**Dancing toy robot with headphones**

**Who and why**
- For children of about three and up, and the relatives who buy for them.
- It stands on the floor, shuffles forward, swings its arms, flashes its visor and belly lens and plays a tune. It wears big headphones with one aerial.

**Size and mass**
- In any pose it fits a carton 300 mm high, 210 mm wide and 190 mm deep inside.
- At most 700 g with cells.

**Performance**
- 4.5 V from AA cells (IEC LR6, 14.5 mm across, 50.5 mm long).
- One dance cycle a second, with 3 N of push at a foot.
- At least 15 mm/s forward on a smooth floor.
- A child can set each arm level or lowered.

**Rough play and safety**
- Holding a foot or forcing an arm round breaks nothing.
- Withstands 50 N down on the head, 70 N outward on an arm at its shoulder, and 90 N along the aerial.
- Gaps beside moving parts are under 5 mm or at least 12 mm, as toy rules ask.
- Does not tip on a 10° slope.
- The cells are reached only with a tool. A cell put in backward makes no contact.

**Business**
- 100,000 a year.
- A cheap toy: cost matters in every choice.
- The maker is a toy moulder with a hand assembly line. There is no paint shop, so colour comes with the part. Assembly uses only hand drivers, hand presses, cement and soldering irons.

The designer's answer:

**What the floor and the child ask**

Two things size the drive: 3 N at a foot, and 15 mm/s at one cycle a second. The child sizes the rest. A held foot must not strip the gears, and nothing may trap a finger.

**Shuffling instead of stepping**

Driven wheels would be simplest, but they roll and do not dance. Lifting the feet in turn fails on balance: the rollers' inner edges stand over 34 mm from the middle, so the robot would fall toward the lifted foot.

I slide the feet fore and aft in opposition. Each foot has a plain rear roller and a tyred front roller that turns forward only. The foot moving back grips the floor and pushes the body on.

With a crank throw of 6 mm, each stroke is 12 mm. The 23-tooth ratchet can lose π × 20 / 23 = 2.7 mm before it catches, and the crank pin has 0.3 mm of play in its slot. Two strokes therefore give 18 to 24 mm a turn. A 4 mm throw would give as little as 2 × (8 − 3) = 10 mm, which is too slow.

**One motor for legs and arms**

If both feet push 3 N at mid-stroke, the crank shaft needs 2 × 3 × 6 = 36 mN m. A 130 can motor should give 0.7 mN m at 7,000 rpm. Four spur stages (10:30 twice, 10:36 twice) reduce by 116.6, to 60 rpm. At 65 % efficiency that gives 0.7 × 116.6 × 0.65 = 53 mN m. A worm at 30 % would leave about 24 mN m, too little.

A second motor for the arms would add cost. Instead, the plate that carries each leg has a fork at its top, which moves a 29 mm rocker on the shoulder. The arm swings asin(6/29) = 12° each way. One arm rises as the other falls, so their weights largely cancel.

**When a foot is held**

Motor stall would put about 300 mN m on the output gear. At its 9 mm pitch radius that is 33 N on a tooth, or 33 / (0.5 × 3 × 0.25) = 88 MPa in the mating acetal pinion, which would break it.

A spring clutch on the crank shaft slips first. Its spring is compressed by 5.8 mm at about 3 N/mm, so it presses with 18 N, and with 20 N once the 0.8 mm high ramps ride out. At a friction of 0.1 to 0.2, four ramps of 25° at 5.3 mm radius then hold 63 to 78 mN m. Friction in mesh, bore and spring seat should raise that to 80 to 125 mN m, still to be tested. The tooth then sees at most 37 MPa.

**Arms that click**

The rocker's two jaws each have a nose in one of twelve grooves on the shoulder's stub, and spring out when the arm is forced. Stops at 17° above and 47° below level leave two usable clicks: level and 30° lower.

The stub turns in an acetal bearing whose tongues plug into both body halves. Under 70 N outward, the rocker's screw sees 70 / (π × 2.6 × 3.4) = 2.5 MPa at its thread, and the more loaded tongue under 2 MPa in shear.

**No place for a finger**

The gearbox case has a keel 16 mm wide that fills the space between the feet to 1 mm a side. The leg plates' guide slots are 4.7 mm wide. Below their open tops, the front and rear walls of the legs stay more than 12 mm from the case at both ends of the stroke.

**A body in two halves**

A left-right split would run a seam through the openings for visor and belly lens. I part the body fore and aft at the ears and shoulders. Head and torso are one shell 1.7 mm thick; a turning neck would need another bearing and drive for no stated need. Six screws enter from behind.

The gearbox fills the lower torso, so the three cells go in a backpack, where they also balance the arms. Lips stand 2 mm from each end of the bay and the contact's dimple 1.3 mm, so a reversed cell stops 0.7 mm short. The cover has two toes and one captive screw.

The fingertips reach 108 mm from the shoulder axis, which keeps the depth inside the carton.

**Materials and tools at 100,000 a year**

This volume pays for injection moulds.
- **Shells and trim:** ABS, about 1.5 to 1.7 mm thick, with draft along one draw. Without paint, each colour is its own moulding. Collar, chest panel, crest and head accent are located by pegs and cemented.
- **Windows:** clear blue PC, flanged behind the shell.
- **Sliding and turning parts:** acetal, mostly on steel or ABS. The crank and rocker pins slide acetal on acetal in the leg plates, so their wear is to be tested. The output gear is PA6, because it rubs on the acetal clutch hub.
- **Aerial and tyres:** TPE, which bends and grips.
- **Metal:** a cold-headed crank shaft with opposite flats, a turned and hobbed brass pinion, stamped nickel-plated contacts and coiled springs.

Motor, speaker, slide switch, dowel pins, connectors and screws are bought.

**Wires away from the gears**

The motor's wires rise in a duct along the case's rear wall. No wire enters a limb. The main board's tongue lifts three sockets above the gearbox; they have four, two and three pins, so no plug fits another. The rear half's leads have a loop in the head, so that it can lie beside the front half while they are plugged in. The switch bridges its two 0.5 A poles to share the 1 A starting current; how evenly they share it is to be tested. If one takes over 0.5 A, a larger switch is needed.

**Putting it together**

1. Lay motor, pins, gears and clutch in the right case half, grease them and close the case. Press on the cranks and screw on the leg plates.
2. Close each glove and shoulder ball round its arm; add bearing and rocker. Lay rollers and pawl in each sole, screw on their cover, and set foot and leg housing over it.
3. Fit visor, lens, boards and trim to the front half, and backpack, speaker and switch to the rear.
4. With the front face down, plug in the arms, slide in the gearbox and screw its two hangers.
5. Lay the ears in the seam, plug in the rear half and close the body. Add the crest, legs and cells.

The owner's only service is changing cells.

**Check against the brief**

- **Carton:** met. Height is 269.5 mm of 300, width about 182 mm of 210, and depth 171 mm of 190 with a foot fully back.
- **Mass:** to be weighed. The budget is 515 g, but my estimate with alkaline cells is about 630 g: over budget, under the limit. The pieces' volumes must be added up to settle it.
- **Supply, cycle and push:** three cells give 4.5 V. The sums give 60 rpm and 53 mN m against 36; motor and efficiency are to be tested. On the floor a foot carries only about 3 N, shared by two rollers, so its tyre slips first; the buyer must say where the 3 N is meant.
- **Speed:** 18 to 24 mm/s by geometry; to be tested on floors.
- **Arm settings:** met, with two clicks.
- **Held foot:** to be tested. Slip limits the force to 13 to 21 N at mid-stroke, but near a stroke's end the crank's leverage raises it; crank pins and leg plates must be worked out for that.
- **Forced arm:** to be tested for wear of the jaws and strength of the stops.
- **Head, 50 N:** to be tested through hangers, guides and roller covers.
- **Arm, 70 N:** thread and tongues pass in shear by calculation, at 2.5 MPa or less where ABS and acetal bear over 20; the ribs round the tongues are to be worked out in bending, and the whole joint is to be tested. The same pull at the fingertips would bend the shoulder with 70 × 108 = 7.6 N m, which I have not covered; the brief asks for the pull only at the shoulder.
- **Aerial, 90 N:** 1.7 MPa at its neck; retention to be tested.
- **Finger gaps:** met at the keel and slots, and at the leg walls below their open tops; the upper edges of the legs and the gaps round the arms are to be probed.
- **Slope:** to be tested. With the mass about 110 mm up, 10° shifts its line by 19 mm, and the rear axles are 26 mm behind the middle. The mass may thus lie 6 mm behind it at most before the robot rocks back onto its heels; its place is still to be calculated. Facing downhill, the robot can roll away, since the ratchets hold only backward; I have to ask whether it needs a brake.
- **Cells:** tool access and reversed-cell protection are met.
- **Lights and tune:** not shown. Speaker, boards and leads are drawn; the lamps and the circuit's parts are not in the model yet.
- **Assembly tools:** met. Joints are screwed, pressed, cemented or soldered, and the contacts' tabs bent over, all by hand.
- **Cost:** not costed. The 48 screws and the handed moulds come with a hollow figure in moulded colours; they must be priced, and cut if too dear, before release.

design.py (build123d, millimetres) builds the pieces and their assembly, and ends with product, the parts list, where each made piece names the folder of its shop programs. Its other words: bodies: what moves as one, the first standing still; joins: how the copies of a body hold; joints: a tree, each at 0 in the pose drawn; stops: copies that meet at the end of a range; loops: pins that close a linkage; couples: gears, screws, belts and cables; followers: pushed along until they touch; rolls: how it runs on the floor; cables: drawn only; order: each copy with the way it comes from, and how far; show: about six seconds of the product at work; along: threaded on before the wire is fixed; yearly: how many are made in a year; spec: the ratings, loads, sizes and flows of such a product; drives: what moves each axis; tools: tool points with their payload. Part 1 of 3:

FILE: design.py
"""Dancing toy robot with headphones. It faces -x, its left side is -y, and the body parts at x = 0.

One motor turns two cranks through four spur stages and a slip clutch. Each crank slides a leg fore and aft;
a ratchet roller in the foot turns that into a shuffle, and the leg's carrier rocks the arm above it.
"""

import math
from functools import cache
from itertools import accumulate

from build123d import *


# Mouldings
WALL, THIN, RIB = 1.7, 1.5, 1.2  # body shells, other shells, ribs
DRAFT, BORE_DRAFT = 0.8, 0.6
PLAY = 0.1  # a side, between mouldings that are fixed to each other
RUN = 0.3  # between mouldings that move
PAST = 1.2  # a dome's axis lies so far past its parting, which gives the rim its draft
FRONT, REAR = -1, 1
LEFT, RIGHT = -1, 1
SIDES = (LEFT, RIGHT)

# Thread-forming screws 2.6, their bosses, and pegs
SCREW, PILOT, CLEAR, BOSS, WELL, SEAT = 2.6, 2.1, 2.9, 5.5, 5.6, 1.6
TUBE = WELL + 2 * RIB
SHORT, LONG, CAPTIVE_NECK = 8, 10, 2.4
PEG = 3.0

# Domes: height of the widest line, half width, rise, drop, depth in front, depth behind, fullness of the top
HEAD = (202, 55.5, 51.5, 52, 56.5, 46.5, 2.12)
TORSO = (92, 51.5, 73, 58, 53.5, 38, 2.06)
CREST = (204, 62.5, 65.5, 66, 52, 17, 2.03)
NECK = (154.9, 29.2, 5.5, 22, 20)  # height and half width of the throat, radius of the blend, depth in front, depth behind
NECK_RIB = (19, 146, 163)  # y, and z of its ends
HEAD_Z = HEAD[0]
TEMPLE = 50.5  # flat under each ear
WAIST_Z = 77.5
BELLY_HEM = [(1, WAIST_Z), (-36, WAIST_Z - 0.4), (-46, 71), (-60, 68)]  # x, z
LIP = 1.5
BODY_SCREWS = [(s * y, z, x) for y, z, x in ((24, 228.5, -24), (29.5, 144.5, 0), (41, 85, -12)) for s in SIDES]  # y, z, x where the bosses meet

# Outlines seen from the front, right half from the top down: y, z
VISOR = [(0, 213), (8, 215.5), (17, 220.5), (28, 222.5), (39.5, 219), (46, 208.5), (47, 194), (42.8, 180), (32.5, 169.8), (17, 165.6), (0, 164.8)]
BROW = [(0, 246), (16, 245), (27, 240), (25.5, 233.5), (19.5, 228.5), (12, 223.5), (5.5, 220.8), (0, 220)]
COLLAR = [(0, 160), (16, 159), (24, 154), (24.3, 145), (21.5, 138), (14, 134.8), (0, 134)]
COLLAR_END = 13.5  # from the seam; its tips are blunt
COLLAR_FIELD = [(0, 159), (12, 158), (18, 153.5), (19, 146), (17, 141.5), (11, 139.3), (0, 138.8)]  # sunk inside its border
CHEST = [(0, 127.8), (12, 127.6), (19, 129), (22.5, 132.5), (26.5, 134), (30.5, 129.5), (36.5, 115), (39.8, 102), (35.5, 97.5), (29.5, 95.5), (25, 102.5), (19.5, 112), (11, 117.6), (0, 119.5)]
ACCENT = [(0, 249.3), (13, 248), (26, 243), (31, 238), (27, 234.5), (20, 231), (11, 227.5), (0, 226.5)]
NAPE = [(0, 170), (16, 169.5), (28, 167.5), (31, 163), (22, 156), (12, 149), (0, 147)]
BELT = [(0, 114.8), (10, 113), (18, 107), (22.5, 98), (25.5, 90.5), (32, 89), (41, 91), (48, 94.5), (56, 96)]  # middle of the groove
BELT_Z, BELT_W = 95.4, 3.2
SINK = 0.6  # depth of the belt and of the seats of collar and chest panel
RIM_W, RIM_H, FLANGE_W, LENS_DRAFT = 2.8, 1.0, 1.5, 1.2
RIM_R = 0.25  # on the rim's edge round the visor, which a child's finger meets
CREST_EDGE, CREST_SLANT = (-19, 214.5), 46  # a point x, z of its lower edge, and the edge's slope
COLLAR_PEGS = [(s * 12, 142) for s in SIDES]
CHEST_PEGS = [(s * 28, 116) for s in SIDES]
CREST_PEGS = [(s * 16, 243) for s in SIDES]
ACCENT_PEGS = [(s * 11, 236) for s in SIDES]
CREST_PINS = [(s * 20, 258) for s in SIDES]

# Visor, belly lens and the boards behind them
BOARD_T, BOARD_CORNER = 1.0, 3
VISOR_SCREWS = [(-11, 227, -40), (11, 227, -40), (0, 159.8, -20)]  # y, z, x of the boss's end
LAMP_BOARD = (40, 36, 214)  # width, height, z of its middle
LENS_Z, LENS_W, LENS_H, LENS_X, BEZEL = 95, 32, 28, -55.5, 4
LENS_RIBS, LENS_PITCH = 11, 2
LENS_SCREWS = [(s * 23.5, LENS_Z, -39) for s in SIDES]
MAIN_BOARD = (55, 26, LENS_Z)
BOARD_TONGUE = (30, 34)  # width and top, from the main board's middle: it brings the sockets above the gearbox
SUPPLY, MOTOR, LAMPS = 4, 2, 3  # each socket has its own number of pins, so that no plug fits another
SOCKETS, SOCKET_Z, SOCKET_PITCH = {SUPPLY: -8.4, MOTOR: 1, LAMPS: 9.4}, 29, 2  # on the main board, from its middle

# Ears and aerial
EAR_R, EAR_H, EAR_EDGE = 22.5, 22.3, 15
EAR_PAD = (24, 28, 9, 1.5)  # width, height, corner, rise
EAR_PEG = 14  # below the ear's axis
AERIAL_AT, AERIAL_LEAN, AERIAL_LONG = (10.6, 58.5, 222.6), 15, 42
AERIAL_ROOT, AERIAL_TOP, AERIAL_NECK = 12, 15, 10
AERIAL_GRIP, AERIAL_FLANGE, AERIAL_FLANGE_T = 7.5, 16, 4  # inside the ear

# Speaker and switch in the back of the head
SPEAKER_AT, SPEAKER_OPEN, SPEAKER_FLANGE = (41, 0, 204), 24.4, 1.1
SPEAKER_D = 28  # outside diameter
SPEAKER_H = 5  # depth over all
SPEAKER_RIM = 2  # width of the gasket on the rim
SPEAKER_RIM_H = 0.6  # gasket thickness
SPEAKER_TRAY = 2.6  # basket depth, rim to floor
SPEAKER_FLOOR = 22  # diameter of the basket's floor
SPEAKER_CUP = 13.5  # magnet cup diameter
SPEAKER_VENT = 2.2  # vents in the floor
CLAMP_X, CLAMP_Y, CLAMP_PINCH = 35.5, 19.5, 0.15  # the clamp's ears spring down onto their bosses
SWITCH_AT, SWITCH_HOLES, SWITCH_TRAVEL, SWITCH_POLES = (33.5, 0, 179), 7.5, 3, 3.6

# Backpack with the bay for three IEC LR6 (AA) cells
PACK_X, PACK_W, PACK_LOW, PACK_ARCH, PACK_R = 45.5, 50, 80.7, 3, 4.5
PACK_ROOF = [(11.5, 152.3), (30, 151), (PACK_X, 145.4)]  # x, z
PIPE_Y, PIPE_Z, PIPE_R = 25.5, (112.5, 128), 5.5
PACK_SEAT, PACK_SCREW_Y = 25, 28.2  # where its screws bear
CELL_D, CELL_L, CELL_PITCH, CELL_X, BAY_Z = 14.3, 50.3, 15.6, 35, 110.5
BAY_W, BAY_L, BAY_FLOOR, BAY_LIP = 46, 55.7, 27.7, 2  # a cell put in backward stops on the lips, short of the dimple
COVER_SCREW_Z, TOE_W, TOE_X = 141.2, 5, (40.4, 42.4)
STRIP, CONTACT_W, CONTACT_H, DIMPLE_D, DIMPLE_H = 0.3, 11, 12, 1.9, 1
COIL_D, COIL_WIRE, COIL_FREE, COIL_TURNS = 4.9, 0.45, 7.2, 3  # 3.5 to 5.5 N on cells of 49.2 to 50.5
COIL_L = BAY_L - 2 * STRIP - DIMPLE_H - CELL_L
TAB_W, TAB_L, TAB_R, TAB_HOLE, TAB_HOLE_D = 3.2, 5.8, 0.6, 2.8, 1.5

# Shoulders and arms, as they stand with the forearm level
SHOULDER_Y, SHOULDER_Z, BALL_R, BALL_SPLIT, BALL_CONE = 59.5, 129.5, 19.5, 3.6, 13
CUP_Y, STUB_D, STUB_Y = 34, 10, 28.7
BUSH_R, BUSH_HUB, BUSH_RIM, BUSH_REAR, BUSH_TOP = 13.6, 6.8, 1.4, 8, 10  # the shoulder's bearing
BUSH_Y, BUSH_T = (STUB_Y + CUP_Y) / 2, CUP_Y - STUB_Y - 2 * PLAY
TONGUE_W, TONGUE_T, TONGUE_L = 11.6, 2, {FRONT: 11, REAR: 5}
ARM_STOPS, STOP_ANGLE, STOP_H = (-47, 17), 28, 3  # from level: 5 degrees past the swing at the two clicks, short of foot and head
DETENT_D, DETENT_Y, DETENT_DEEP, DETENT_FLANK, CLICKS = 7.6, 25.2, 0.5, 40, 12
JAW_W, JAW_L, JAW_SLIT = 3.7, 20, 2
BALL_SCREWS = [(-3.5, s * 9) for s in SIDES]
UPPER_ARM, SPREAD, DROOP = 31.5, 36, 15
TOE_IN, RISE, LEAN = 14, 9, 29
ARM_D, ELBOW_D, CUFF_D, WRIST_D = 19, 23, 27, 25
ELBOW_CAP = (-1.8, -3.5, 9.5)  # middle, in the elbow's plane, and radius
ARM_NECK, ARM_FLATS, ARM_FLANGE = 17.5, 16, 22
LEFT_CLICK = -360 / CLICKS
GLOVE = [(11, 15.5, 14.8, 14.4), (20, 20.2, 15.5, 14.2), (32, 23.3, 15.5, 13.8), (44, 24.9, 14.8, 13.4), (53, 24, 13.2, 12.4), (59, 17.5, 10.4, 10), (62.5, 9, 6, 6)]  # along, half height, back, palm
GLOVE_PAD = [(15.5, 0), (20, 8), (31, 14.5), (43, 16.5), (48.5, 10), (50, 0)]
GLOVE_SCREW, KNUCKLES = (44, -4), (17, 59)
GLOVE_PINS = [(29.5, s * 7) for s in SIDES]  # cemented, like the seam
LUG_X, LUG_T, LUG_W, LUG_REACH = 22, 2, 6, 16.5
FINGER_R, FINGER_PITCH, FINGER_ROOT, FINGER_TIPS, FINGER_END = 8.6, 15, 51, (80.5, 87, 80.5), 15
THUMB_AT, THUMB_ANGLE, THUMB_L, THUMB_R, THUMB_NECK = (33, 16), 47, 32, 8, 5.6

# Left leg, in rows: z, toe, heel, outer side
LEG_GAP, LEG_DRAFT = 9, 1.5
SOLE_Z, SOLE_MID, SOLE_TOP = 1.5, 5.5, 10.5
FOOT_Z, ANKLE_Z, BAND_Z, SLOT_Z, LEG_TOP = 8.5, 39, 53.5, 48, 76.5
TOE = [(6, -77, 53.5, 71.5), (11, -76.5, 53, 71), (16, -74.5, 51.8, 69.5), (21, -70, 49.8, 67), (26, -61.5, 46.5, 63), (30, -49, 42, 58)]
ANKLE = [(17, -57, 46.5, 64), (24, -56, 47.5, 65), (30, -54, 47, 64.3), (35, -51.5, 45.7, 62.8), (40, -48, 43.8, 60.3)]
SHIN = [(33, -47, 43, 59), (44, -43.5, 40.2, 56.3), (54, -40, 37, 54), (63, -36.5, 33.5, 52.3), (71, -31.5, 28.5, 50.8), (79, -23, 20, 49)]
FOOT_FULL, SHIN_FULL, BAND_T, LEG_SLOT = 4, 3.6, 1.4, 35.5
HIP, HIP_RING, HIP_TILT, HIP_Y = (-2, 63), 10, 11, 52.3
ANKLE_DOME = (-1, 62, 25.5, 9.5, 7.5)  # x, y, z, radius, height
FOOT_SCREW = (-11, 15.5)
ANKLE_BAND = [(-34, 28), (-28.5, 24.5), (-11, 19.5), (-4, 16), (5.5, 19), (10, 23.5), (17, 26.5), (17, 30), (-34, 30)]  # x, z: where it dips round the dome
HIP_POST, FOOT_POST, SOLE_LUG = 42, 55, 2

# Rollers and ratchet
ROLLER_X, ROLLER_Y, ROLLER_D, ROLLER_W, AXLE_D = (-44, 26), 42.6, 20, 15.6, 3
CHEEK, AXLE_L, PIN_D = 1.9, 20, 2
DRUM_D, TYRE_W, RATCHET_D, RATCHET_W, RATCHET_TEETH, RATCHET_DEEP = 16, 10.5, 15, 3.6, 23, 0.9
PAWL_AT = (13, 8.5)  # from the front axle
AXLE_Z = ROLLER_D / 2
PAWL_X, PAWL_Z = ROLLER_X[0] + PAWL_AT[0], AXLE_Z + PAWL_AT[1]
FOOT_PINS = [(x, AXLE_Z, AXLE_D) for x in ROLLER_X] + [(PAWL_X, PAWL_Z, PIN_D)]  # x, z, diameter
HOOD_REACH, HOOD_HIGH, PAWL_LIFT = 7, 4.2, 10  # the hood's edge, from the pawl's pin, stops the pawl at this lift; a tooth lifts it by 4 degrees
COVER_SCREWS, COVER_LOW = (-21.5, 11.5), 3.6

# Chassis, which is also the gearbox
CHASSIS_X, CHASSIS_Y, CHASSIS_Z, KEEL_Y = (-20.5, 17), 24, (24, 104), 8  # 12 clear of the sliding legs, for fingers
KEEL = [(-62, 4), (-79.5, 7), (-77, 19), (-69, 25), (-57, 30), (-46.5, 46), (40.5, 46), (50.5, 29), (54.5, 13), (54.5, 4)]  # as long as the feet: at the end of a stroke no 5 mm rod enters
CHASSIS_SCREWS = [(-12, 96.8), (9, 96.8), (-62, 14), (42, 14)]
HANGER_X, HANGER_Y, HANGER_Z = -17.5, 19.5, 112
HANGER_T, HANGER_EDGES = 2.4, (103.1, 118.5)  # the tongue above each screw bears a pull on one leg
DUCT_WALL_X, DUCT_LOW, NOTCH_X, NOTCH_D = 11.2, 46, 13.8, 3  # the motor's wires rise behind a wall of their own
GUIDES, RAILS = [(-16, 43), (11, 43), (12.5, 66)], (34, 93)
GUIDE_L, GUIDE_W, GUIDE_SCREW = 7, 4.4, 2.2  # their slots stay under 5 wide, for fingers
FLANGE_Z = (33, 78)  # upright flanges that close the view between the legs

# Gear train
MODULE, PINION, FAST, SLOW, SHIFT, BACKLASH, FACE = 0.5, 10, 30, 36, 0.2, 0.1, 3  # two fast and two slow stages give 117 to 1
PIN_L, PIN_Y, BEARING, END_PLAY, TIGHT = 24, -23, 0.12, 0.15, 0.02
CRANK_Z, THROW, SHAFT_D, CRANK_PIN = 80, 6, 3, 4
STEP_FAST, STEP_SLOW = (MODULE * (PINION + wheel) / 2 + MODULE * SHIFT for wheel in (FAST, SLOW))
GEAR_Z = (CRANK_Z - 2 * STEP_SLOW - STEP_FAST, CRANK_Z - 2 * STEP_SLOW, CRANK_Z - STEP_SLOW)
MOTOR_Y, MOTOR_Z = -7, GEAR_Z[0] - STEP_FAST
MOTOR_D, MOTOR_FLATS, MOTOR_L, MOTOR_TABS = 20.1, 15.1, 25, 6.6  # 130 can motor
GEAR_Y, LEVEL = (-9.7, -13.2, -16.7), 3.8  # each wheel's face toward the motor; length of a hub or pinion
THIRD_L, OUTPUT_Y, HUB_L = 12.7, -5.5, 5
DOG_R, DOG_MID, DOG_H, DOG_RAMP, DOGS = 7, 5.3, 0.8, 25, 4
HUB_SEAT, GEAR_SEAT, SHAFT_END, SHAFT_FLAT, FLAT_L = 3.5, 4.2, 28, 0.6, 3.5
PINION_BORE = 1.95  # tight on the knurl of the motor's 2 mm shaft
SPRING_D, SPRING_WIRE, SPRING_L, SPRING_FREE, SPRING_COILS = 8, 0.9, 12, 17.8, 6
SPRING_SEAT = SPRING_D / 2 - SPRING_WIRE - PLAY  # radius of the spigots in its ends
CRANK_Y, CARRIER_Y, CARRIER_T = (24.3, 29), 29.4, 2.5
CARRIER_X, CARRIER_Z = (-28.5, 25.5), (12.2, 73)  # its edges never pass the chassis's flanges
CARRIER_WEB, WEB_BEND, GUSSET = 1.6, (-2.5, 34), 14  # the web between its posts runs up between the guides
FORK_Z, FORK_MOUTH, FORK_STEM = 111, 19, 12
ROCKER_L, ROCKER_T = 29, 3.4
GEAR_TURNS = (6, 4, 3.9, 3.9)  # each wheel's angle, at which the teeth mesh
SWING = math.degrees(math.asin(THROW / ROCKER_L))

X, Y, Z = Vector(1, 0, 0), Vector(0, 1, 0), Vector(0, 0, 1)
UP, DOWN = (Align.CENTER, Align.CENTER, Align.MIN), (Align.CENTER, Align.CENTER, Align.MAX)


def sin(degrees):
    return math.sin(math.radians(degrees))


def cos(degrees):
    return math.cos(math.radians(degrees))


def tan(degrees):
    return math.tan(math.radians(degrees))


def brick(x, y, z):
    """A plain box between the limits x, y and z."""
    x, y, z = sorted(x), sorted(y), sorted(z)
    return Solid.make_box(x[1] - x[0], y[1] - y[0], z[1] - z[0], Plane(origin=(x[0], y[0], z[0])))


def post(at, way, d, length, draft=DRAFT):
    """A round post or core pin, d across where it starts, that widens along its way by the draft."""
    plane = Plane(origin=at, z_dir=way)
    return Solid.make_cone(d / 2, d / 2 + length * tan(draft), length, plane) if draft else Solid.make_cylinder(d / 2, length, plane)


def blade(at, way, across, wide, thick, length, draft=DRAFT, corner=0.0):
    """A rib or pocket, wide by thick where it starts, that widens along its way by the draft."""
    with BuildPart() as rib:
        for run in (0, length):
            grow = run * tan(draft)
            with BuildSketch(Plane(origin=at, x_dir=across, z_dir=way).offset(run)):
                if corner:
                    RectangleRounded(wide + 2 * grow, thick + 2 * grow, corner + grow)
                else:
                    Rectangle(wide + 2 * grow, thick + 2 * grow)
        loft(ruled=True)
    return rib.part


def pilot(at, way, deep, d=SCREW):
    """The cored hole for a thread-forming screw, with its lead-in."""
    return [post(at, way, PILOT * d / SCREW + PLAY, deep, -BORE_DRAFT), post(at, way, d + PLAY, 0.5, -40)]


def peg(tip, way, length):
    """A peg, from its tip to its root."""
    return post(tip, way, PEG - PLAY, length, BORE_DRAFT)


def bore(d, z0, z1):
    """A bearing's bore along z, cored from both ends; d across where the pins meet."""
    return [post((0, 0, (z0 + z1) / 2), Z * way, d, (z1 - z0) / 2 + 1, BORE_DRAFT) for way in SIDES]


def well(at, way, deep=60):
    """A screw's clearance hole through a seat that starts at at, and the counterbore behind it."""
    return [post(Vector(at) - way * 2, way, CLEAR, SEAT + 3, 0), post(Vector(at) + way * SEAT, way, WELL, deep, BORE_DRAFT)]


def shifted(points, grow):
    """The points of a clockwise outline, moved outward."""
    ways = [Vector(*b) - Vector(*a) for a, b in zip(points[-1:] + points[:-1], points[1:] + points[:1])]
    return [(u - grow * way.Y / way.length, v + grow * way.X / way.length) for (u, v), way in zip(points, ways)]


def outline_at(half, x, grow):
    """A closed curve through a symmetric outline y, z."""
    points = shifted(half + [(-y, z) for y, z in half[-2:0:-1]], grow)
    return Wire([Edge.make_spline([Vector(x, y, z) for y, z in points], periodic=True, parameters=chords(half))])


def chords(half):
    points = half + [(-y, z) for y, z in half[-2::-1]]
    return [0, *accumulate(math.dist(a, b) for a, b in zip(points, points[1:]))]


def prism(half, side, grow=0.0, draft=0.0):
    """All that lies behind a symmetric outline, seen from the front or from the rear; by the draft it narrows outward."""
    if draft:
        return Solid.make_loft([outline_at(half, side * x, grow + (35 - x) * tan(draft)) for x in (4, 70)], ruled=True)
    return Solid.extrude(Face(outline_at(half, side * 4, grow)), X * side * 66)


def profile(points, y0, y1):
    """A polygon x, z, drawn across from y0 to y1."""
    return Solid.extrude(Face(Wire.make_polygon([(x, y0, z) for x, z in points])), (0, y1 - y0, 0))


# ---------------------------------------------------------------- head and torso

def stretched(face, side, stretch):
    """A face turned about z and stretched along x."""
    return Solid.revolve(face, 360, Axis.Z).transform_geometry(Matrix([[stretch, 0, 0, -side * PAST], [0, 1, 0, 0], [0, 0, 1, 0], [0, 0, 0, 1]]))


@cache
def egg(form, side, grow=0.0):
    """The front or rear of a dome, grown all round: a turned solid, stretched along x."""
    z, wide, rise, drop, front, rear, full = form
    angles, line = range(-90, 91, 15), []
    for a in angles:
        power, high = (full, rise) if a > 0 else (2, drop)
        reach = (abs(cos(a)) ** power + abs(sin(a)) ** power) ** (-1 / power)
        line.append(Vector(-side * (wide + grow) * reach * round(cos(a), 12), 0, z + (high + grow) * reach * sin(a)))
    curve = Edge.make_spline(line, [X * way * side * (wide + grow) for way in (-1, 1)], parameters=[math.radians(a) for a in angles], scale=False)
    face = Face(Wire([curve, Edge.make_line(line[-1], line[0])]))
    return stretched(face, side, ((front if side == FRONT else rear) + grow + PAST) / (wide + grow))


def neck(side, grow=0.0):
    """The blend between head and torso, which runs out toward collar and nape."""
    z, throat, blend, front, rear = NECK
    arc = [Vector(-side * (throat + blend - (blend - grow) * cos(a)), 0, z + (blend - grow) * sin(a)) for a in (-43, 0, 55)]
    face = Face(Wire([Edge.make_three_point_arc(*arc), *Wire.make_polygon([arc[2], Z * arc[2].Z, Z * arc[0].Z, arc[0]], close=False).edges()]))
    return stretched(face, side, ((front if side == FRONT else rear) + grow + PAST) / (throat + grow))


def half_space(side, start=0.0):
    return brick((side * start, side * 90), (-90, 90), (0, 300))


@cache
def skin(side, grow=0.0, start=0.0):
    """One half of head and torso, with the flats under the ears and the rear half's floor."""
    with BuildPart() as half:
        add(egg(HEAD, side, grow) & half_space(side, start))
        add(egg(TORSO, side, grow) & half_space(side, start))
        add(neck(side, grow) & half_space(side, start))
        add(blade((side * 70, 0, HEAD_Z), -X * side, Y, 2 * (TEMPLE + grow - 70 * tan(DRAFT)), 120, 75) + brick((-90, 90), (-90, 90), (0, 150)), mode=Mode.INTERSECT)
        if side == REAR:
            add(profile([(-5, WAIST_Z - grow), (60, WAIST_Z - grow + 65 * tan(DRAFT)), (60, 0), (-5, 0)], -70, 70), mode=Mode.SUBTRACT)
    return half.part


def square_edge(form, side, outline, grow, depth):
    """A cone from a dome's middle through an outline on its skin: it ends a panel square to the skin, not in a feather."""
    middle, curve = Vector(0, 0, form[0]), outline_at(outline, 0, grow)
    rays = [Vector(depth_at(form, side, p.Y, p.Z, depth), p.Y, p.Z) - middle for p in (curve @ (k / 48) for k in range(48))]
    return Solid.make_loft([Wire([Edge.make_spline([middle + ray * (x / abs(ray.X)) for ray in rays], periodic=True, parameters=list(range(49)))]) for x in (5, 65)], ruled=True)


def rim_band(outer, inner, x0, x1, relief=0.0):
    """A band along the seam, between two depths under the skin, broken at waist, belt, shoulders and ears."""
    faces = [skin(REAR, -depth).faces().sort_by(Axis.X)[0] for depth in (outer, inner)]
    band = faces[0] - faces[1]
    for gap in ((0, WAIST_Z + WALL + 1), (BELT_Z - BELT_W, BELT_Z + BELT_W), (SHOULDER_Z - BALL_R, SHOULDER_Z + BALL_R), (HEAD_Z - EAR_PEG - PEG, HEAD_Z + BOSS)):
        band -= brick((-1, 1), (-70, 70), (gap[0] + relief, gap[1] - relief))
    return [Solid.extrude(face.moved(Pos(x0, 0, 0)), (x1 - x0, 0, 0)) for face in band.faces()]


def cup_radius(y):
    """The radius of a shoulder ball's skirt, at y from the middle."""
    return BALL_R / cos(BALL_CONE) - (SHOULDER_Y - y) * tan(BALL_CONE)


def side_openings(grow=0.0):
    """What passes through the seam: the shoulders, and each ear's boss and peg."""
    cuts = []
    for s in SIDES:
        cuts.append(post((0, s * (CUP_Y - RUN - grow), SHOULDER_Z), Y * s, 2 * (cup_radius(CUP_Y) + 2 * RUN + grow), 25, BALL_CONE))
        cuts += [post((0, s * (TEMPLE - 3), HEAD_Z - drop), Y * s, d + RUN + 2 * grow, 6, 0) for drop, d in ((0, BOSS), (EAR_PEG, PEG))]
    return cuts


def bearing_end(side):
    """The x at which a shoulder's bearing ends and its tongue starts."""
    return -BUSH_R if side == FRONT else BUSH_REAR


def bearing_ribs(side):
    """Two ribs at each shoulder, boxed by two webs: a pocket for the bearing's tongue."""
    x, across, up = bearing_end(side) + side * PLAY / 2, (TONGUE_T + PLAY + RIB) / 2, (TONGUE_W + PLAY + RIB) / 2
    ribs = [blade((x, s * BUSH_Y + t * across, SHOULDER_Z + 2), X * side, Z, 24, RIB, 40, BORE_DRAFT) for s in SIDES for t in SIDES]
    return ribs + [blade((x, s * BUSH_Y, SHOULDER_Z + t * up), X * side, Y, 2 * across, RIB, 40, BORE_DRAFT) for s in SIDES for t in SIDES]


def neck_ribs(side):
    """Two plates that tie the head to the torso, across the neck's fold.."""
    y, low, high = NECK_RIB
    return [blade((side * RUN, s * y, (low + high) / 2), X * side, Z, high - low, RIB, 40, BORE_DRAFT) for s in SIDES]


def under_belly():
    return profile(BELLY_HEM + [(-60, 0), (1, 0)], -70, 70)


def waist_opening():
    """The way of chassis and carriers out of the torso."""
    return [blade((x, 0, WAIST_Z), X * (1 if x < 0 else -1), Y, 2 * LEG_SLOT - 1, 10, abs(x) + 3) for x in (CHASSIS_X[0] - RUN, CHASSIS_X[1] + RUN)]


def oval(grow=0.0):
    """The belly lens's outline, which widens inward."""
    with BuildPart() as seen:
        for run in (-5, 20):
            with BuildSketch(Plane.YZ.offset(LENS_X + run)):
                with Locations((0, LENS_Z)):
                    Ellipse(LENS_W / 2 + grow + run * tan(LENS_DRAFT), LENS_H / 2 + grow + run * tan(LENS_DRAFT))
        loft(ruled=True)
    return seen.part


def window(grow=0.0):
    """The visor's outline, which widens inward."""
    return prism(VISOR, FRONT, grow, LENS_DRAFT)


def bezel():
    """The raised oval round the belly lens."""
    with BuildPart() as ring:
        for x, grow in ((LENS_X, 1.5), (LENS_X + 2.2, BEZEL - 0.6), (LENS_X + 9, BEZEL + 1)):
            with BuildSketch(Plane.YZ.offset(x)):
                with Locations((0, LENS_Z)):
                    Ellipse(LENS_W / 2 + grow, LENS_H / 2 + grow)
        loft(ruled=True)
    return ring.part


def belt():
    """The belt's groove, which arches over the lens."""
    line = [(-y, z) for y, z in BELT[:0:-1]] + BELT
    line = [(-60, line[0][1])] + line + [(60, line[0][1])]
    upper, lower = (shifted(line, s * BELT_W / 2)[1:-1] for s in (1, -1))
    with BuildPart() as band:
        with BuildSketch(Plane.YZ.offset(0.5)):
            with BuildLine():
                Spline(upper)
                Line(upper[-1], lower[-1])
                Spline(lower[::-1])
                Line(lower[0], upper[0])
            make_face()
        extrude(amount=70, dir=-X)
    return band.part


def peg_holes(form, side, places):
    return [post((depth_at(form, side, y, z) - side * 7, y, z), X * side, PEG, 14, BORE_DRAFT) for y, z in places]


def make_body_front():
    hangers = [(s * HANGER_Y, HANGER_Z, HANGER_X) for s in SIDES]
    bosses = [(place, deep) for places, deep in ((BODY_SCREWS, 13), (hangers, 22), (VISOR_SCREWS[:2] + LENS_SCREWS, 6), (VISOR_SCREWS[2:], 7.2)) for place in places]
    with BuildPart() as room:
        add(skin(FRONT, -WALL, -1))
        add([post((x, y, z), -X, BOSS, 60, BORE_DRAFT) for (y, z, x), _ in bosses], mode=Mode.SUBTRACT)
        add(bearing_ribs(FRONT) + neck_ribs(FRONT), mode=Mode.SUBTRACT)
        add([blade((x - 1, y, z + 13), -X, Z, 22, RIB, 40, BORE_DRAFT) for y, z, x in hangers], mode=Mode.SUBTRACT)  # gussets
        add(blade((LENS_SCREWS[0][2] + SEAT - PLAY / 2, 0, LENS_Z + SOCKET_Z + 3), -X, Y, 20, RIB, 15, BORE_DRAFT), mode=Mode.SUBTRACT)  # backs the main board's sockets
        add(blade((0, 0, WAIST_Z + RIB / 2), -X, Y, 110, RIB, 60, BORE_DRAFT) - waist_opening()[0], mode=Mode.SUBTRACT)  # shelf round the chassis
    with BuildPart() as shell:
        add(skin(FRONT))
        add(belt() - skin(FRONT, -SINK, -1), mode=Mode.SUBTRACT)
        for seat in (prism(CHEST, FRONT, PLAY), (prism(COLLAR, FRONT, PLAY) & half_space(FRONT, COLLAR_END - PLAY)) - egg(HEAD, FRONT, PLAY)):
            add(seat - egg(TORSO, FRONT, -SINK), mode=Mode.SUBTRACT)
        add(egg(HEAD, FRONT, RIM_H) & prism(VISOR, FRONT, RIM_W))
        add(bezel())
        add(room.part, mode=Mode.SUBTRACT)
        add([window(), oval(), under_belly()], mode=Mode.SUBTRACT)
        fillet(shell.edges().sort_by_distance((-HEAD[4] - RIM_H, 0, VISOR[0][1]))[0], RIM_R)
        add(rim_band(WALL / 2 + PLAY / 2, WALL - PLAY, -1, LIP))  # lip
        add(side_openings(), mode=Mode.SUBTRACT)
        add(peg_holes(HEAD, FRONT, CREST_PEGS) + peg_holes(TORSO, FRONT, COLLAR_PEGS + CHEST_PEGS), mode=Mode.SUBTRACT)
        for (y, z, x), deep in bosses:
            add(pilot((x, y, z), -X, deep), mode=Mode.SUBTRACT)
    return shell.part


def bay_window(grow=0.0, deeper=0.0):
    """The block of the battery bay, which passes through the torso's back."""
    return blade((BAY_FLOOR - THIN - deeper, 0, BAY_Z), X, Y, BAY_W + 2 * (THIN + grow), BAY_L + 2 * (THIN + grow), 17 + deeper, BORE_DRAFT, 4)


def switch_well(grow=0.0):
    x, y, z = SWITCH_AT
    return blade((x + RIB - grow, y, z), X, Y, 10.4 + 2 * grow, 8 + 2 * grow, 12, 5, 1.5)


def make_body_rear():
    x, _, z = SPEAKER_AT
    small_bosses = [(SWITCH_AT[0], s * SWITCH_HOLES, SWITCH_AT[2]) for s in SIDES]
    clamp_bosses = [(CLAMP_X + CLAMP_PINCH, s * CLAMP_Y, z) for s in SIDES]
    pack_pads = [(PACK_SEAT, s * PACK_SCREW_Y, PIPE_Z[0]) for s in SIDES]
    with BuildPart() as room:
        add(skin(REAR, -WALL, -1))
        add([post((start, y, high), X, TUBE, 70, BORE_DRAFT) for y, high, start in BODY_SCREWS], mode=Mode.SUBTRACT)
        add(bearing_ribs(REAR) + neck_ribs(REAR), mode=Mode.SUBTRACT)
        add(post((x - 3, 0, z), X, SPEAKER_D + 3, 12) - post((x, 0, z), -X, SPEAKER_D + RUN, 4) - post((x - 1, 0, z), X, SPEAKER_OPEN, 12, -DRAFT), mode=Mode.SUBTRACT)  # speaker seat
        add([post(at, X, BOSS, 12) for at in clamp_bosses] + [post(at, X, 4.4, 12) for at in small_bosses] + [switch_well(RIB)], mode=Mode.SUBTRACT)
        add([post(at, X, TUBE, 12) for at in pack_pads], mode=Mode.SUBTRACT)
    with BuildPart() as shell:
        add(skin(REAR))
        add(brick((-1, 60), (-60, 60), (BELT_Z - BELT_W / 2, BELT_Z + BELT_W / 2)) - egg(TORSO, REAR, -SINK), mode=Mode.SUBTRACT)
        add((prism(ACCENT, REAR, PLAY) & square_edge(HEAD, REAR, ACCENT, 2 * PLAY, SINK)) - egg(HEAD, REAR, -SINK), mode=Mode.SUBTRACT)  # the accent's seat ends square, as the accent does
        add(egg(HEAD, REAR, THIN) & prism(NAPE, REAR))  # nape guard
        add(room.part, mode=Mode.SUBTRACT)
        add(rim_band(WALL / 2 - PLAY / 2, WALL + 0.5, -1, LIP + 2 * PLAY, RUN), mode=Mode.SUBTRACT)  # rebate for the lip
        add(side_openings() + [waist_opening()[1], bay_window(RUN, 6)], mode=Mode.SUBTRACT)
        for y, high, start in BODY_SCREWS:
            if start:
                add(post((start, y, high), X, TUBE, -start, BORE_DRAFT))
            add(well((start, y, high), X, 70), mode=Mode.SUBTRACT)
        for at in pack_pads:
            add(well(at, X, 12), mode=Mode.SUBTRACT)
        for at in clamp_bosses:
            add(pilot(at, X, 6.8), mode=Mode.SUBTRACT)
        add([post(at, X, 1.7, 5.2, -BORE_DRAFT) for at in small_bosses], mode=Mode.SUBTRACT)
        add([switch_well(), blade((SWITCH_AT[0] - 1, 0, SWITCH_AT[2]), X, Y, 3.6 + SWITCH_TRAVEL, 3.6, 4, 0)], mode=Mode.SUBTRACT)
        with BuildSketch(Plane.YZ.offset(x + 0.5)):  # sound slots
            for k, long in enumerate((13, 19, 22, 19, 13)):
                with Locations((0, z + 4 * (k - 2))):
                    SlotOverall(long, 2)
        extrude(amount=10, mode=Mode.SUBTRACT)
        add(peg_holes(HEAD, REAR, ACCENT_PEGS), mode=Mode.SUBTRACT)
    return shell.part


def trim(form, side, outline, under, over, pegs, edge=None):
    """A panel that lies on the skin, with pegs through the shell."""
    with BuildPart() as panel:
        add(egg(form, side, over) & prism(outline, side))
        add(egg(form, side, under), mode=Mode.SUBTRACT)
        if edge:
            add(edge, mode=Mode.INTERSECT)
        for y, z in pegs:
            x = depth_at(form, side, y, z, (under + over) / 2)
            add(peg((x - side * 7, y, z), X * side, 11) & egg(form, side, (under + over) / 2))
    return panel.part


def depth_at(form, side, y, z, grow=0.0):
    """The x of a dome's skin behind the place y, z."""
    return max((p.X for p, _ in egg(form, side, grow).find_intersection_points(Axis((0, y, z), X))), key=lambda x: x * side)


def make_collar():
    with BuildPart() as collar:
        add(trim(TORSO, FRONT, COLLAR, PLAY - SINK, 1.3, COLLAR_PEGS, half_space(FRONT, COLLAR_END)))
        add(prism(COLLAR_FIELD, FRONT) - egg(TORSO, FRONT, 0.9), mode=Mode.SUBTRACT)
        add(egg(HEAD, FRONT, RUN), mode=Mode.SUBTRACT)
    return collar.part


def make_chest_panel():
    return trim(TORSO, FRONT, CHEST, PLAY - SINK, PLAY - SINK + THIN, CHEST_PEGS)


def make_head_accent():
    return trim(HEAD, REAR, ACCENT, PLAY - SINK, PLAY - SINK + WALL, ACCENT_PEGS, square_edge(HEAD, REAR, ACCENT, PLAY, SINK))


def sleeve(y, z, x):
    """A cup that goes over a boss of the shell and takes its screw: its outside, and what is cut from it."""
    return post((x + SEAT, y, z), -X, TUBE + 0.6, 20), [post((x, y, z), -X, BOSS + RUN, 25), post((x - 1, y, z), X, CLEAR, 4, 0)]


def make_visor():
    under = -WALL - PLAY
    with BuildPart() as room:
        add(egg(HEAD, FRONT, under - THIN))
        add(egg(HEAD, FRONT, -RUN - THIN) & window(-THIN - 2 * PLAY))
    with BuildPart() as visor:
        add(square_edge(HEAD, FRONT, VISOR, FLANGE_W / 2, under))  # flange behind the shell
        add(room.part, mode=Mode.SUBTRACT)
        for y, z, x in VISOR_SCREWS:
            add(sleeve(y, z, x)[0])
            add(blade((x + SEAT, y, z + math.copysign(6, HEAD_Z - z)), -X, Z, 6, THIN, 20) - window(-PLAY))
        add(skin(FRONT, under) + (egg(HEAD, FRONT, -RUN) & window(-2 * PLAY)), mode=Mode.INTERSECT)
        for place in VISOR_SCREWS:
            add(sleeve(*place)[1], mode=Mode.SUBTRACT)
    return visor.part


def lens_dome(grow=0.0):
    return Solid.make_sphere(45 + grow, Plane(origin=(LENS_X - 2.8 + 45, 0, LENS_Z)))


def make_belly_lens():
    with BuildPart() as lens:
        add(oval(FLANGE_W) - egg(TORSO, FRONT, -WALL - PLAY - THIN))  # flange behind the shell
        for y, z, x in LENS_SCREWS:
            add(sleeve(y, z, x)[0])
            add(blade((x + SEAT, y - math.copysign(5, y), z), -X, Y, 4, THIN, 20))
        add(egg(TORSO, FRONT, -WALL - PLAY), mode=Mode.INTERSECT)
        add(oval(-2 * PLAY) & lens_dome() - egg(TORSO, FRONT, -WALL - 1))
        add(oval(-2 * PLAY - THIN) & lens_dome(-THIN), mode=Mode.SUBTRACT)
        for z in (LENS_Z + (k - (LENS_RIBS - 1) / 2) * LENS_PITCH for k in range(LENS_RIBS)):  # level ribbing
            add(brick((LENS_X - 4, LENS_X + 2), (-20, 20), (z - 0.4, z + 0.4)) & oval(-1.2) - lens_dome(-0.25), mode=Mode.SUBTRACT)
        for place in LENS_SCREWS:
            add(sleeve(*place)[1], mode=Mode.SUBTRACT)
    return lens.part


def crest_solid(side, grow=0.0):
    """The crest's dome. In front it ends at a slanted, rounded edge."""
    x, z = CREST_EDGE
    with BuildPart() as dome:
        add(egg(CREST, side, grow))
        add(brick((-side * 1, side * 90), (-90, 90), (HEAD_Z + 8, 300)), mode=Mode.INTERSECT)
        if side == FRONT:
            edge = Plane(origin=(x, 0, z), z_dir=(sin(CREST_SLANT), 0, cos(CREST_SLANT))).offset(-grow)
            split(bisect_by=edge, keep=Keep.TOP)
            fillet(dome.faces().filter_by(edge).edges().filter_by(GeomType.BSPLINE).sort_by(SortBy.LENGTH)[-1], 4.5 + grow)
    return dome.part


def ear_room(grow=0.0):
    return post((0, -80, HEAD_Z), Y, 2 * (EAR_R + 2 * RUN + grow), 160, 0)


def crest(side):
    with BuildPart() as room:
        add(crest_solid(side, -THIN))
        add([post((0, y, z), X * side, BOSS, 40) for y, z in CREST_PINS if side == FRONT], mode=Mode.SUBTRACT)
        add([post((0, y, z), X, PEG + 0.6, 20) for y, z in CREST_PINS if side == REAR], mode=Mode.SUBTRACT)
    with BuildPart() as shell:
        add(crest_solid(side))
        if side == FRONT:
            add(egg(HEAD, FRONT, 2.2) & prism(BROW, FRONT))
        add(room.part, mode=Mode.SUBTRACT)
        add(half_space(side), mode=Mode.INTERSECT)
        add(ear_room(), mode=Mode.SUBTRACT)
        add(egg(HEAD, side, PLAY) & half_space(side, -1), mode=Mode.SUBTRACT)
    return shell.part


def make_crest_front():
    with BuildPart() as front:
        add(crest(FRONT))
        for y, z in CREST_PEGS:
            add(peg((depth_at(CREST, FRONT, y, z, -THIN / 2) + 16, y, z), -X, 16) & crest_solid(FRONT, -THIN / 2))
        add([post((0, y, z), -X, PEG + PLAY, 17.5, -BORE_DRAFT) for y, z in CREST_PINS], mode=Mode.SUBTRACT)
    return front.part


def make_crest_rear():
    with BuildPart() as rear:
        add(crest(REAR))
        add([peg((-4, y, z), X, 4) for y, z in CREST_PINS])
    return rear.part


def ear_dome(grow=0.0, below=0.0):
    """A drafted wall, a round edge and a shallow crown, about z."""
    r, high, edge = EAR_R + grow, EAR_H + grow, EAR_EDGE + grow
    with BuildPart() as dome:
        with BuildSketch(Plane.XZ) as section:
            with BuildLine():
                Polyline((0, high), (0, -below), (r + below * tan(1), -below), (r - (high - 8) * tan(1), high - 8))
                RadiusArc((r - (high - 8) * tan(1), high - 8), (0, high), -(35 + grow))
            make_face()
            fillet(section.vertices().filter_by(lambda v: v.X > 1).sort_by(Axis.Y)[-1], edge)
        revolve(axis=Axis.Z)
    return dome.part


def ear_solid(grow=0.0, below=0.0):
    """The dome with its raised pad."""
    wide, high, corner, rise = EAR_PAD
    with BuildPart() as ear:
        add(ear_dome(grow, below))
        add(ear_dome(grow + rise) & blade((0, 0, 8), Z, X, wide + 2 * grow, high + 2 * grow, 20, -2, corner + grow))
    return ear.part


def make_ear():
    """About z, from the head's flat outward; y is up."""
    foot = Vector(0, 0, -WALL - 2 * PLAY)
    with BuildPart() as ear:
        add(ear_solid())
        add(brick((-0.35, 0.35), (-30, 30), (-1, 30)) - ear_solid(-0.3, 2), mode=Mode.SUBTRACT)  # the seam, as a groove
        add(ear_solid(-THIN, 1), mode=Mode.SUBTRACT)
        # One rib through the peg takes a twist of the ear, and one from the boss takes a pull
        ribs = [blade((0, y, RUN), Z, way, long, RIB, 30, BORE_DRAFT) for y, way, long in ((-EAR_PEG, X, 2 * EAR_R), (-EAR_R / 2 - 1, Y, EAR_R))]
        add([inside & ear_solid(-THIN / 2, 3) for inside in (post(foot, Z, BOSS, 30), post(foot - Y * EAR_PEG, Z, PEG, 30), *ribs)])
        add(pilot(foot, Z, EAR_H + 1), mode=Mode.SUBTRACT)
    return ear.part


def ear_place(side):
    return Plane(origin=(0, side * (TEMPLE + PLAY), HEAD_Z), x_dir=-X * side, z_dir=Y * side).location


AERIAL_PLACE = Location(AERIAL_AT, (0, AERIAL_LEAN, 0))
AERIAL_EAR_PLACE = ear_place(RIGHT) * Rot(0, 0, AERIAL_LEAN)
AERIAL_OFF = AERIAL_AT[1] - TEMPLE - PLAY  # from the ear's open side to the aerial's axis


def aerial_root(wide, z0, z1, reach=AERIAL_OFF):
    """In the aerial's frame, between two heights: round on the outer side, and drawn out toward the head."""
    with BuildPart() as root:
        with BuildSketch(Plane.XY.offset(z0)):
            Circle(wide / 2)
            Trapezoid(wide + 2 * reach * tan(BORE_DRAFT), reach, 90 - BORE_DRAFT, align=(Align.CENTER, Align.MAX))
        extrude(amount=z1 - z0)
    return root.part


def aerial_slot(grow=0.0):
    """In the aerial ear's frame: the way by which the aerial's neck slides in from the open side."""
    return AERIAL_EAR_PLACE.inverse() * AERIAL_PLACE * aerial_root(AERIAL_NECK + 2 * (PLAY + grow), -AERIAL_GRIP - 1, 5, AERIAL_OFF + 1)


def make_aerial_ear():
    """Turned so that the aerial lies along y. Two cross walls hold the aerial's flange, and the head shuts its slot."""
    seat = (AERIAL_EAR_PLACE.inverse() * AERIAL_PLACE).position.Y - AERIAL_GRIP + 2 * PLAY
    with BuildPart() as ear:
        add(make_ear(), rotation=(0, 0, -AERIAL_LEAN))
        for y, thick in ((seat + THIN / 2, THIN), (seat - AERIAL_FLANGE_T - 4 * PLAY - RIB / 2, RIB)):
            add(blade((0, y, RUN), Z, X, 2 * EAR_R, thick, 30, BORE_DRAFT) & ear_solid(-THIN / 2).rotate(Axis.Z, -AERIAL_LEAN))
        add(aerial_slot(), mode=Mode.SUBTRACT)
    return ear.part


def aerial_core():
    return post((0, 0, AERIAL_LONG - 5), -Z, 4.8, AERIAL_LONG + 21, BORE_DRAFT)


def make_aerial():
    """A soft club on z. Its flange is trapped in the ear, and bears a child's pull of 90 N at under 1 MPa."""
    root, top, neck = AERIAL_ROOT / 2, AERIAL_TOP / 2, AERIAL_NECK / 2
    with BuildPart() as aerial:
        with BuildSketch(Plane.XZ):
            with BuildLine():
                Polyline((0, AERIAL_LONG), (0, -1), (neck, -1), (neck, 0), (root, 1), (top, AERIAL_LONG - top))
                RadiusArc((top, AERIAL_LONG - top), (0, AERIAL_LONG), -top)
            make_face()
        revolve(axis=Axis.Z)
        add([aerial_root(AERIAL_NECK, -AERIAL_GRIP, -1), aerial_root(AERIAL_FLANGE, -AERIAL_GRIP - AERIAL_FLANGE_T, -AERIAL_GRIP)])
        add(aerial_core(), mode=Mode.SUBTRACT)
    return aerial.part


# ---------------------------------------------------------------- backpack and cells

CELL_Y = (-CELL_PITCH, 0, CELL_PITCH)
BAY_LOW = BAY_Z - BAY_L / 2
CONTACTS = [(1, -CELL_PITCH / 2, 2), (-1, CELL_PITCH / 2, 2), (1, CELL_PITCH, 1), (-1, -CELL_PITCH, 1)]  # end of the bay, y, cells


def pack_outline(x, top, grow, low=PACK_LOW):
    """Seen from behind: upright sides under an arch."""
    y, top = PACK_W / 2 + grow, top + grow
    with BuildSketch(Plane.YZ.offset(x)) as outline:
        with BuildLine():
            sides = Polyline((-y, top - PACK_ARCH), (-y, low - grow), (y, low - grow), (y, top - PACK_ARCH))
            ThreePointArc(sides @ 1, (0, top), sides @ 0)
        make_face()
        fillet(outline.vertices(), PACK_R + grow)
    return outline.sketch


def pack_solid(grow=0.0):
    """The pack with its two pipes on each side."""
    with BuildPart() as pack:
        loft([pack_outline(x + grow, top, grow + (PACK_X - x) * tan(DRAFT)) for x, top in PACK_ROOF])
        fillet(pack.faces().sort_by(Axis.X)[-1].edges(), 1.8 + grow)
        for y, z in [(s * PIPE_Y, z) for s in SIDES for z in PIPE_Z]:
            with BuildPart(mode=Mode.ADD) as pipe:
                add(post((PACK_X - 2.5 + grow, y, z), -X, 2 * (PIPE_R + grow), 30 + 2 * grow))
                fillet(pipe.faces().sort_by(Axis.X)[-1].edges(), 4 + grow)
    return pack.part


def cells_of(count):
    """Where a contact's cells lie, from its middle."""
    return [(k - (count - 1) / 2) * CELL_PITCH for k in range(count)]


def bay(grow=0.0):
    """The room for the cells, with a slot for each contact and a window for each dimple."""
    deep = PACK_X - BAY_FLOOR + 1
    rooms = [blade((BAY_FLOOR - grow, 0, BAY_Z), X, Y, BAY_W + 2 * grow, BAY_L + 2 * (grow or -BAY_LIP), deep, BORE_DRAFT, 3 if grow else 1)]
    for end, y, count in CONTACTS if not grow else ():
        z = BAY_Z + end * (BAY_L / 2 - 0.4)
        rooms.append(blade((BAY_FLOOR, y, z), X, Y, CONTACT_W + (count - 1) * CELL_PITCH + 2 * PLAY, 0.8, deep, BORE_DRAFT))
        rooms += [blade((BAY_FLOOR, y + at, z - end), X, Y, CONTACT_W - 3.2, 2, deep, BORE_DRAFT) for at in cells_of(count)]
    return rooms


def tab_slots():
    return [blade((BAY_FLOOR - 3, y, BAY_Z + end * (BAY_L / 2 - 0.4)), X, Y, TAB_W + 2 * RUN, 0.8, 4, 0) for end, y, _ in CONTACTS]


def toe_notches():
    """The way for the cover's two toes, down between the cells at the bay's lower end."""
    return [blade((TOE_X[0] - 2 * PLAY, y, BAY_LOW + 1.5), X, Y, TOE_W + 2 * RUN, 3, 7, BORE_DRAFT) for y in cells_of(2)]


def toe_windows(reach=5):
    """Where the toes pass through the pack's lower wall."""
    return [brick((TOE_X[0] - PLAY, TOE_X[1] + PLAY), (y - TOE_W / 2 - 2 * PLAY, y + TOE_W / 2 + 2 * PLAY), (BAY_LOW - reach, BAY_LOW + RUN)) for y in cells_of(2)]


def make_backpack():
    pipe_bosses = [(PACK_SEAT + SEAT, s * PACK_SCREW_Y, PIPE_Z[0]) for s in SIDES]
    with BuildPart() as room:
        add(pack_solid(-THIN))
        add(blade((PACK_X, 0, BAY_Z), -X, Y, 80, BAY_L + 2 * (THIN + RUN), 40, -BORE_DRAFT), mode=Mode.SUBTRACT)
        add([post((PACK_X - 3 - THIN, s * (PIPE_Y + 2), PIPE_Z[1]), -X, 4, 30) for s in SIDES])
        add(post((PACK_X - 8, 0, COVER_SCREW_Z), X, BOSS - RUN, 9), mode=Mode.SUBTRACT)
        add(blade((BAY_FLOOR - THIN, 0, BAY_Z), -X, Y, BAY_W + 1, BAY_L + 1, 20, corner=3))
    with BuildPart() as pack:
        add(pack_solid())
        add(room.part, mode=Mode.SUBTRACT)
        add(egg(TORSO, REAR, 2 * PLAY), mode=Mode.SUBTRACT)
        add(bay_window())
        add([post(at, X, WELL - 2 * PLAY, 8, BORE_DRAFT) for at in pipe_bosses])
        add(bay() + tab_slots() + toe_notches() + toe_windows(), mode=Mode.SUBTRACT)
        add([blade((BAY_FLOOR + 3.5, s * CELL_PITCH / 2, BAY_Z), -X, Y, RIB, 40, 4) for s in SIDES])  # ribs between the cells
        for at in pipe_bosses:
            add(pilot(at, X, 13.7), mode=Mode.SUBTRACT)
        add([post((PACK_X - 5.3, s * (PIPE_Y + 0.6), PIPE_Z[0] + t * 3), -X, 2.3, 16, BORE_DRAFT) for s in SIDES for t in SIDES], mode=Mode.SUBTRACT)  # cores in the lower pipes
        add(pilot((PACK_X, 0, COVER_SCREW_Z), -X, 7), mode=Mode.SUBTRACT)
    return pack.part


def cover_pad(grow=0.0):
    """The raised pad of the cover, deeper at its lower end."""
    with BuildPart() as pad:
        add(blade((PACK_X + 9, 0, 118.5), -X, Y, 39 + 2 * grow, 36 + 2 * grow, 8.5 - grow, 8, 4 + grow))
        split(bisect_by=Plane(origin=(PACK_X + 6 + grow, 0, 123), z_dir=(cos(6), 0, sin(6))), keep=Keep.BOTTOM)
        fillet(pad.faces().sort_by(Axis.X)[-1].edges(), 2 + grow)
    return pad.part

def make_battery_cover():
    root, (near, far) = BAY_LOW + PLAY, TOE_X
    with BuildPart() as cover:
        extrude(pack_outline(*PACK_ROOF[-1], -1.2, root - 1.2), SEAT, dir=X, taper=5)
        add(cover_pad())
        add(cover_pad(-THIN), mode=Mode.SUBTRACT)
        toe = [(near, root + 1.8), (near, root - 1.7), (far - 0.4, root - 1.7), (far, root - 1.1), (far, root), (PACK_X, root), (PACK_X, root + 1.8)]
        add([profile(toe, y - TOE_W / 2, y + TOE_W / 2) for y in cells_of(2)])
        add([blade((CELL_X + CELL_D / 2 + RUN, y, z), X, Y, RIB, 8, reach) for y in CELL_Y for z, reach in ((94, 4), (124, 8))])  # ribs that keep the cells down
        add(post((PACK_X - 1, 0, COVER_SCREW_Z), X, SCREW - RUN, 4, 0), mode=Mode.SUBTRACT)  # under the thread's size, which keeps the screw captive
    return cover.part


def bent_tab():
    """The tab, from where it leaves the contact's plate and bends toward z."""
    with BuildPart() as strip:
        with BuildSketch(Plane.YZ):
            with BuildLine():
                bend = JernArc((-TAB_BEND, STRIP / 2), (-1, 0), TAB_R + STRIP / 2, -90)
                PolarLine(bend @ 1, TAB_L - TAB_BEND - bend.length, direction=bend % 1)
            trace(line_width=STRIP)
        extrude(amount=TAB_W / 2, both=True)
    return strip.part


DIMPLE_Y = CELL_X - BAY_FLOOR - PLAY
TAB_BEND = THIN + 2 * PLAY - TAB_R  # below the plate's edge
TAB_FLAT_HOLE = STRIP + TAB_R - TAB_HOLE - TAB_BEND - math.pi / 2 * (TAB_R + STRIP / 2)


def contact(count, fitted=True):
    """x across the bay, y from its floor, z toward the cells. A dimple meets a cell's cap or seats a spring; the tab is bent over behind the floor."""
    with BuildPart() as plate:
        with BuildSketch():
            RectangleRounded(CONTACT_W + (count - 1) * CELL_PITCH, CONTACT_H, 0.8, align=(Align.CENTER, Align.MIN))
            Rectangle(TAB_W, TAB_BEND if fitted else TAB_L, align=(Align.CENTER, Align.MAX))
        extrude(amount=STRIP)
        for z, mode in ((STRIP, Mode.ADD), (0, Mode.SUBTRACT)):
            with Locations(*[(x, DIMPLE_Y, z) for x in cells_of(count)]):
                Cone(DIMPLE_D / 2 + DIMPLE_H, DIMPLE_D / 2, DIMPLE_H, align=UP, mode=mode)
        if fitted:
            add(bent_tab())
            add(post((0, -1, TAB_HOLE), -Y, TAB_HOLE_D, 2, 0), mode=Mode.SUBTRACT)
        else:
            add(post((0, TAB_FLAT_HOLE, -1), Z, TAB_HOLE_D, 2, 0), mode=Mode.SUBTRACT)
    return plate.part


def make_double_contact():
    return contact(2)


def make_single_contact():
    return contact(1)


def contact_place(end, y):
    return Plane(origin=(BAY_FLOOR + PLAY, y, BAY_Z + end * BAY_L / 2), x_dir=Y * end, z_dir=-Z * end).location


def coil(d, wire, length):
    with BuildPart() as spring:
        Cylinder(d / 2, length, align=UP)
        Cylinder(d / 2 - wire, length, align=UP, mode=Mode.SUBTRACT)
    return spring.part


def make_cell_spring():
    return coil(COIL_D, COIL_WIRE, COIL_L)


def make_cell():
    with BuildPart() as cell:
        Cylinder(CELL_D / 2, CELL_L - 1.2, align=UP)
        chamfer(cell.edges().filter_by(GeomType.CIRCLE), 0.4)
        Cylinder(2.55, CELL_L, align=UP)
    return cell.part


# ---------------------------------------------------------------- arms

def shoulder_plane(side):
    """At the ball's centre: z outward along the shoulder's axis, x toward the elbow."""
    return Plane(origin=(0, side * SHOULDER_Y, SHOULDER_Z), x_dir=(-cos(DROOP), 0, -sin(DROOP)), z_dir=Y * side)


def arm_frames(side):
    """The hand's plane (x along the fingers, y toward the thumb or, on the left, away from it) and the elbow's plane."""
    ball = shoulder_plane(side)
    upper = ball.x_dir * cos(SPREAD) + ball.z_dir * sin(SPREAD)
    elbow = ball.origin + upper * UPPER_ARM
    fore = Vector(-cos(TOE_IN) * cos(RISE), -side * sin(TOE_IN), cos(TOE_IN) * sin(RISE))
    level = (Z.cross(fore) * -side).normalized()
    back = level * cos(LEAN) + fore.cross(level) * -side * sin(LEAN)
    return Plane(origin=elbow, x_dir=fore, z_dir=back), Plane(origin=elbow, x_dir=fore, z_dir=upper.cross(fore))


def ball_solid(grow=0.0):
    return Solid.make_sphere(BALL_R + grow, Plane(origin=(0, 0, 0), x_dir=-Z, z_dir=Y))


UPPER_WAY = Vector(cos(SPREAD), 0, sin(SPREAD))
ARM_STOP = math.sqrt((BALL_R + PLAY / 4) ** 2 - (ARM_FLATS / 2) ** 2)  # from the ball's centre to the arm's shoulder, and to its flange
FLANGE_AT = math.sqrt((BALL_R - THIN - PLAY / 4) ** 2 - (ARM_FLANGE / 2) ** 2)


def arm_neck(start, length, grow=0.0, slot=0.0):
    """In the ball's frame: the arm's neck with two flats. Drawn out by slot, it is the outer half's notch."""
    with BuildPart() as neck:
        with BuildSketch(Plane(origin=UPPER_WAY * start, x_dir=Y, z_dir=UPPER_WAY)):
            Circle(ARM_NECK / 2 + grow)
            if slot:
                Rectangle(ARM_NECK + 2, slot, align=(Align.CENTER, Align.MAX))
            Rectangle(ARM_FLATS + 2 * grow, 60, mode=Mode.INTERSECT)
        extrude(amount=length)
    return neck.part


def arm_notch(grow=TIGHT):
    return arm_neck(11, 14, grow, 24)


def make_ball_outer():
    with BuildPart() as room:
        add(ball_solid(-THIN))
        add([post((x, y, 0), Z, BOSS, 20) for x, y in BALL_SCREWS], mode=Mode.SUBTRACT)
    with BuildPart() as ball:
        add(ball_solid())
        add([room.part, arm_notch()], mode=Mode.SUBTRACT)
        split(bisect_by=Plane.XY.offset(BALL_SPLIT), keep=Keep.TOP)
        for x, y in BALL_SCREWS:
            add(post((x, y, 0), Z, BOSS, BALL_SPLIT + 1))
            add(pilot((x, y, 0), Z, 13), mode=Mode.SUBTRACT)
    return ball.part


def cup_solid(grow=0.0, above=0.0):
    """The inner ball half's outside: the ball's belt, and a skirt that runs into the torso."""
    r, end = BALL_R + grow, CUP_Y - SHOULDER_Y - grow
    touch = (r * cos(BALL_CONE), -r * sin(BALL_CONE))
    with BuildPart() as cup:
        with BuildSketch(Plane.XZ):
            with BuildLine():
                foot = Polyline((0, BALL_SPLIT + above), (0, end), (touch[0] - (touch[1] - end) * tan(BALL_CONE), end), touch)
                if grow:
                    Polyline(touch, (r - PLAY, -1), (r, BALL_SPLIT + above), foot @ 0)
                else:
                    belt_arc = RadiusArc(touch, (math.sqrt(r * r - BALL_SPLIT ** 2), BALL_SPLIT), -r)
                    Line(belt_arc @ 1, foot @ 0)
            make_face()
        revolve(axis=Axis.Z)
    return cup.part


def detent_vee(high=0.7):
    """A groove or nose of the shoulder's detent, from its point outward along x."""
    return [(0, 0), (high, -high / tan(DETENT_FLANK)), (high, high / tan(DETENT_FLANK))]


def sector(inner, outer, start, end):
    """A piece of a ring, between two angles."""
    with BuildSketch() as piece:
        Circle(outer)
        Circle(inner, mode=Mode.SUBTRACT)
        Polygon((0, 0), *[(3 * outer * cos(a), 3 * outer * sin(a)) for a in (start, (start + end) / 2, end)], align=None, mode=Mode.INTERSECT)
    return piece.sketch


def make_shoulder_bearing():
    """x to the rear, y up."""
    first, last = (180 + DROOP - stop + s * STOP_ANGLE / 2 for stop, s in zip(ARM_STOPS[::-1], SIDES))
    with BuildSketch() as outline:
        Circle(BUSH_R)
        with Locations((BUSH_REAR, BUSH_TOP)):
            Rectangle(40, 40, align=(Align.MAX, Align.MAX), mode=Mode.INTERSECT)
    with BuildSketch() as pockets:
        offset(outline.sketch, -BUSH_RIM)
        Circle(BUSH_HUB + 0.2, mode=Mode.SUBTRACT)
        add(sector(1, BUSH_R, first - 14, last + 14), mode=Mode.SUBTRACT)
    with BuildPart() as bearing:
        extrude(outline.sketch, BUSH_T / 2, both=True)
        for side in (FRONT, REAR):
            add(blade((bearing_end(side) + side * TONGUE_L[side], 0, 0), -X * side, Y, *(size - 2 * TONGUE_L[side] * tan(BORE_DRAFT) for size in (TONGUE_W, TONGUE_T)), TONGUE_L[side] + 1.4, BORE_DRAFT))
            chamfer(bearing.faces().sort_by(Axis((0, 0, 0), X * side))[-1].edges(), 0.4)
        for way in SIDES:
            extrude(pockets.sketch.moved(Pos(0, 0, way * TONGUE_T / 2)), BUSH_T, dir=Z * way, mode=Mode.SUBTRACT)
        extrude(sector(BUSH_HUB, BUSH_R - BUSH_RIM, first, last), BUSH_T, both=True, mode=Mode.SUBTRACT)
        Hole(STUB_D / 2 + PLAY)
        chamfer(bearing.edges().filter_by(GeomType.CIRCLE).group_by(SortBy.RADIUS)[0], 0.3)
    return bearing.part
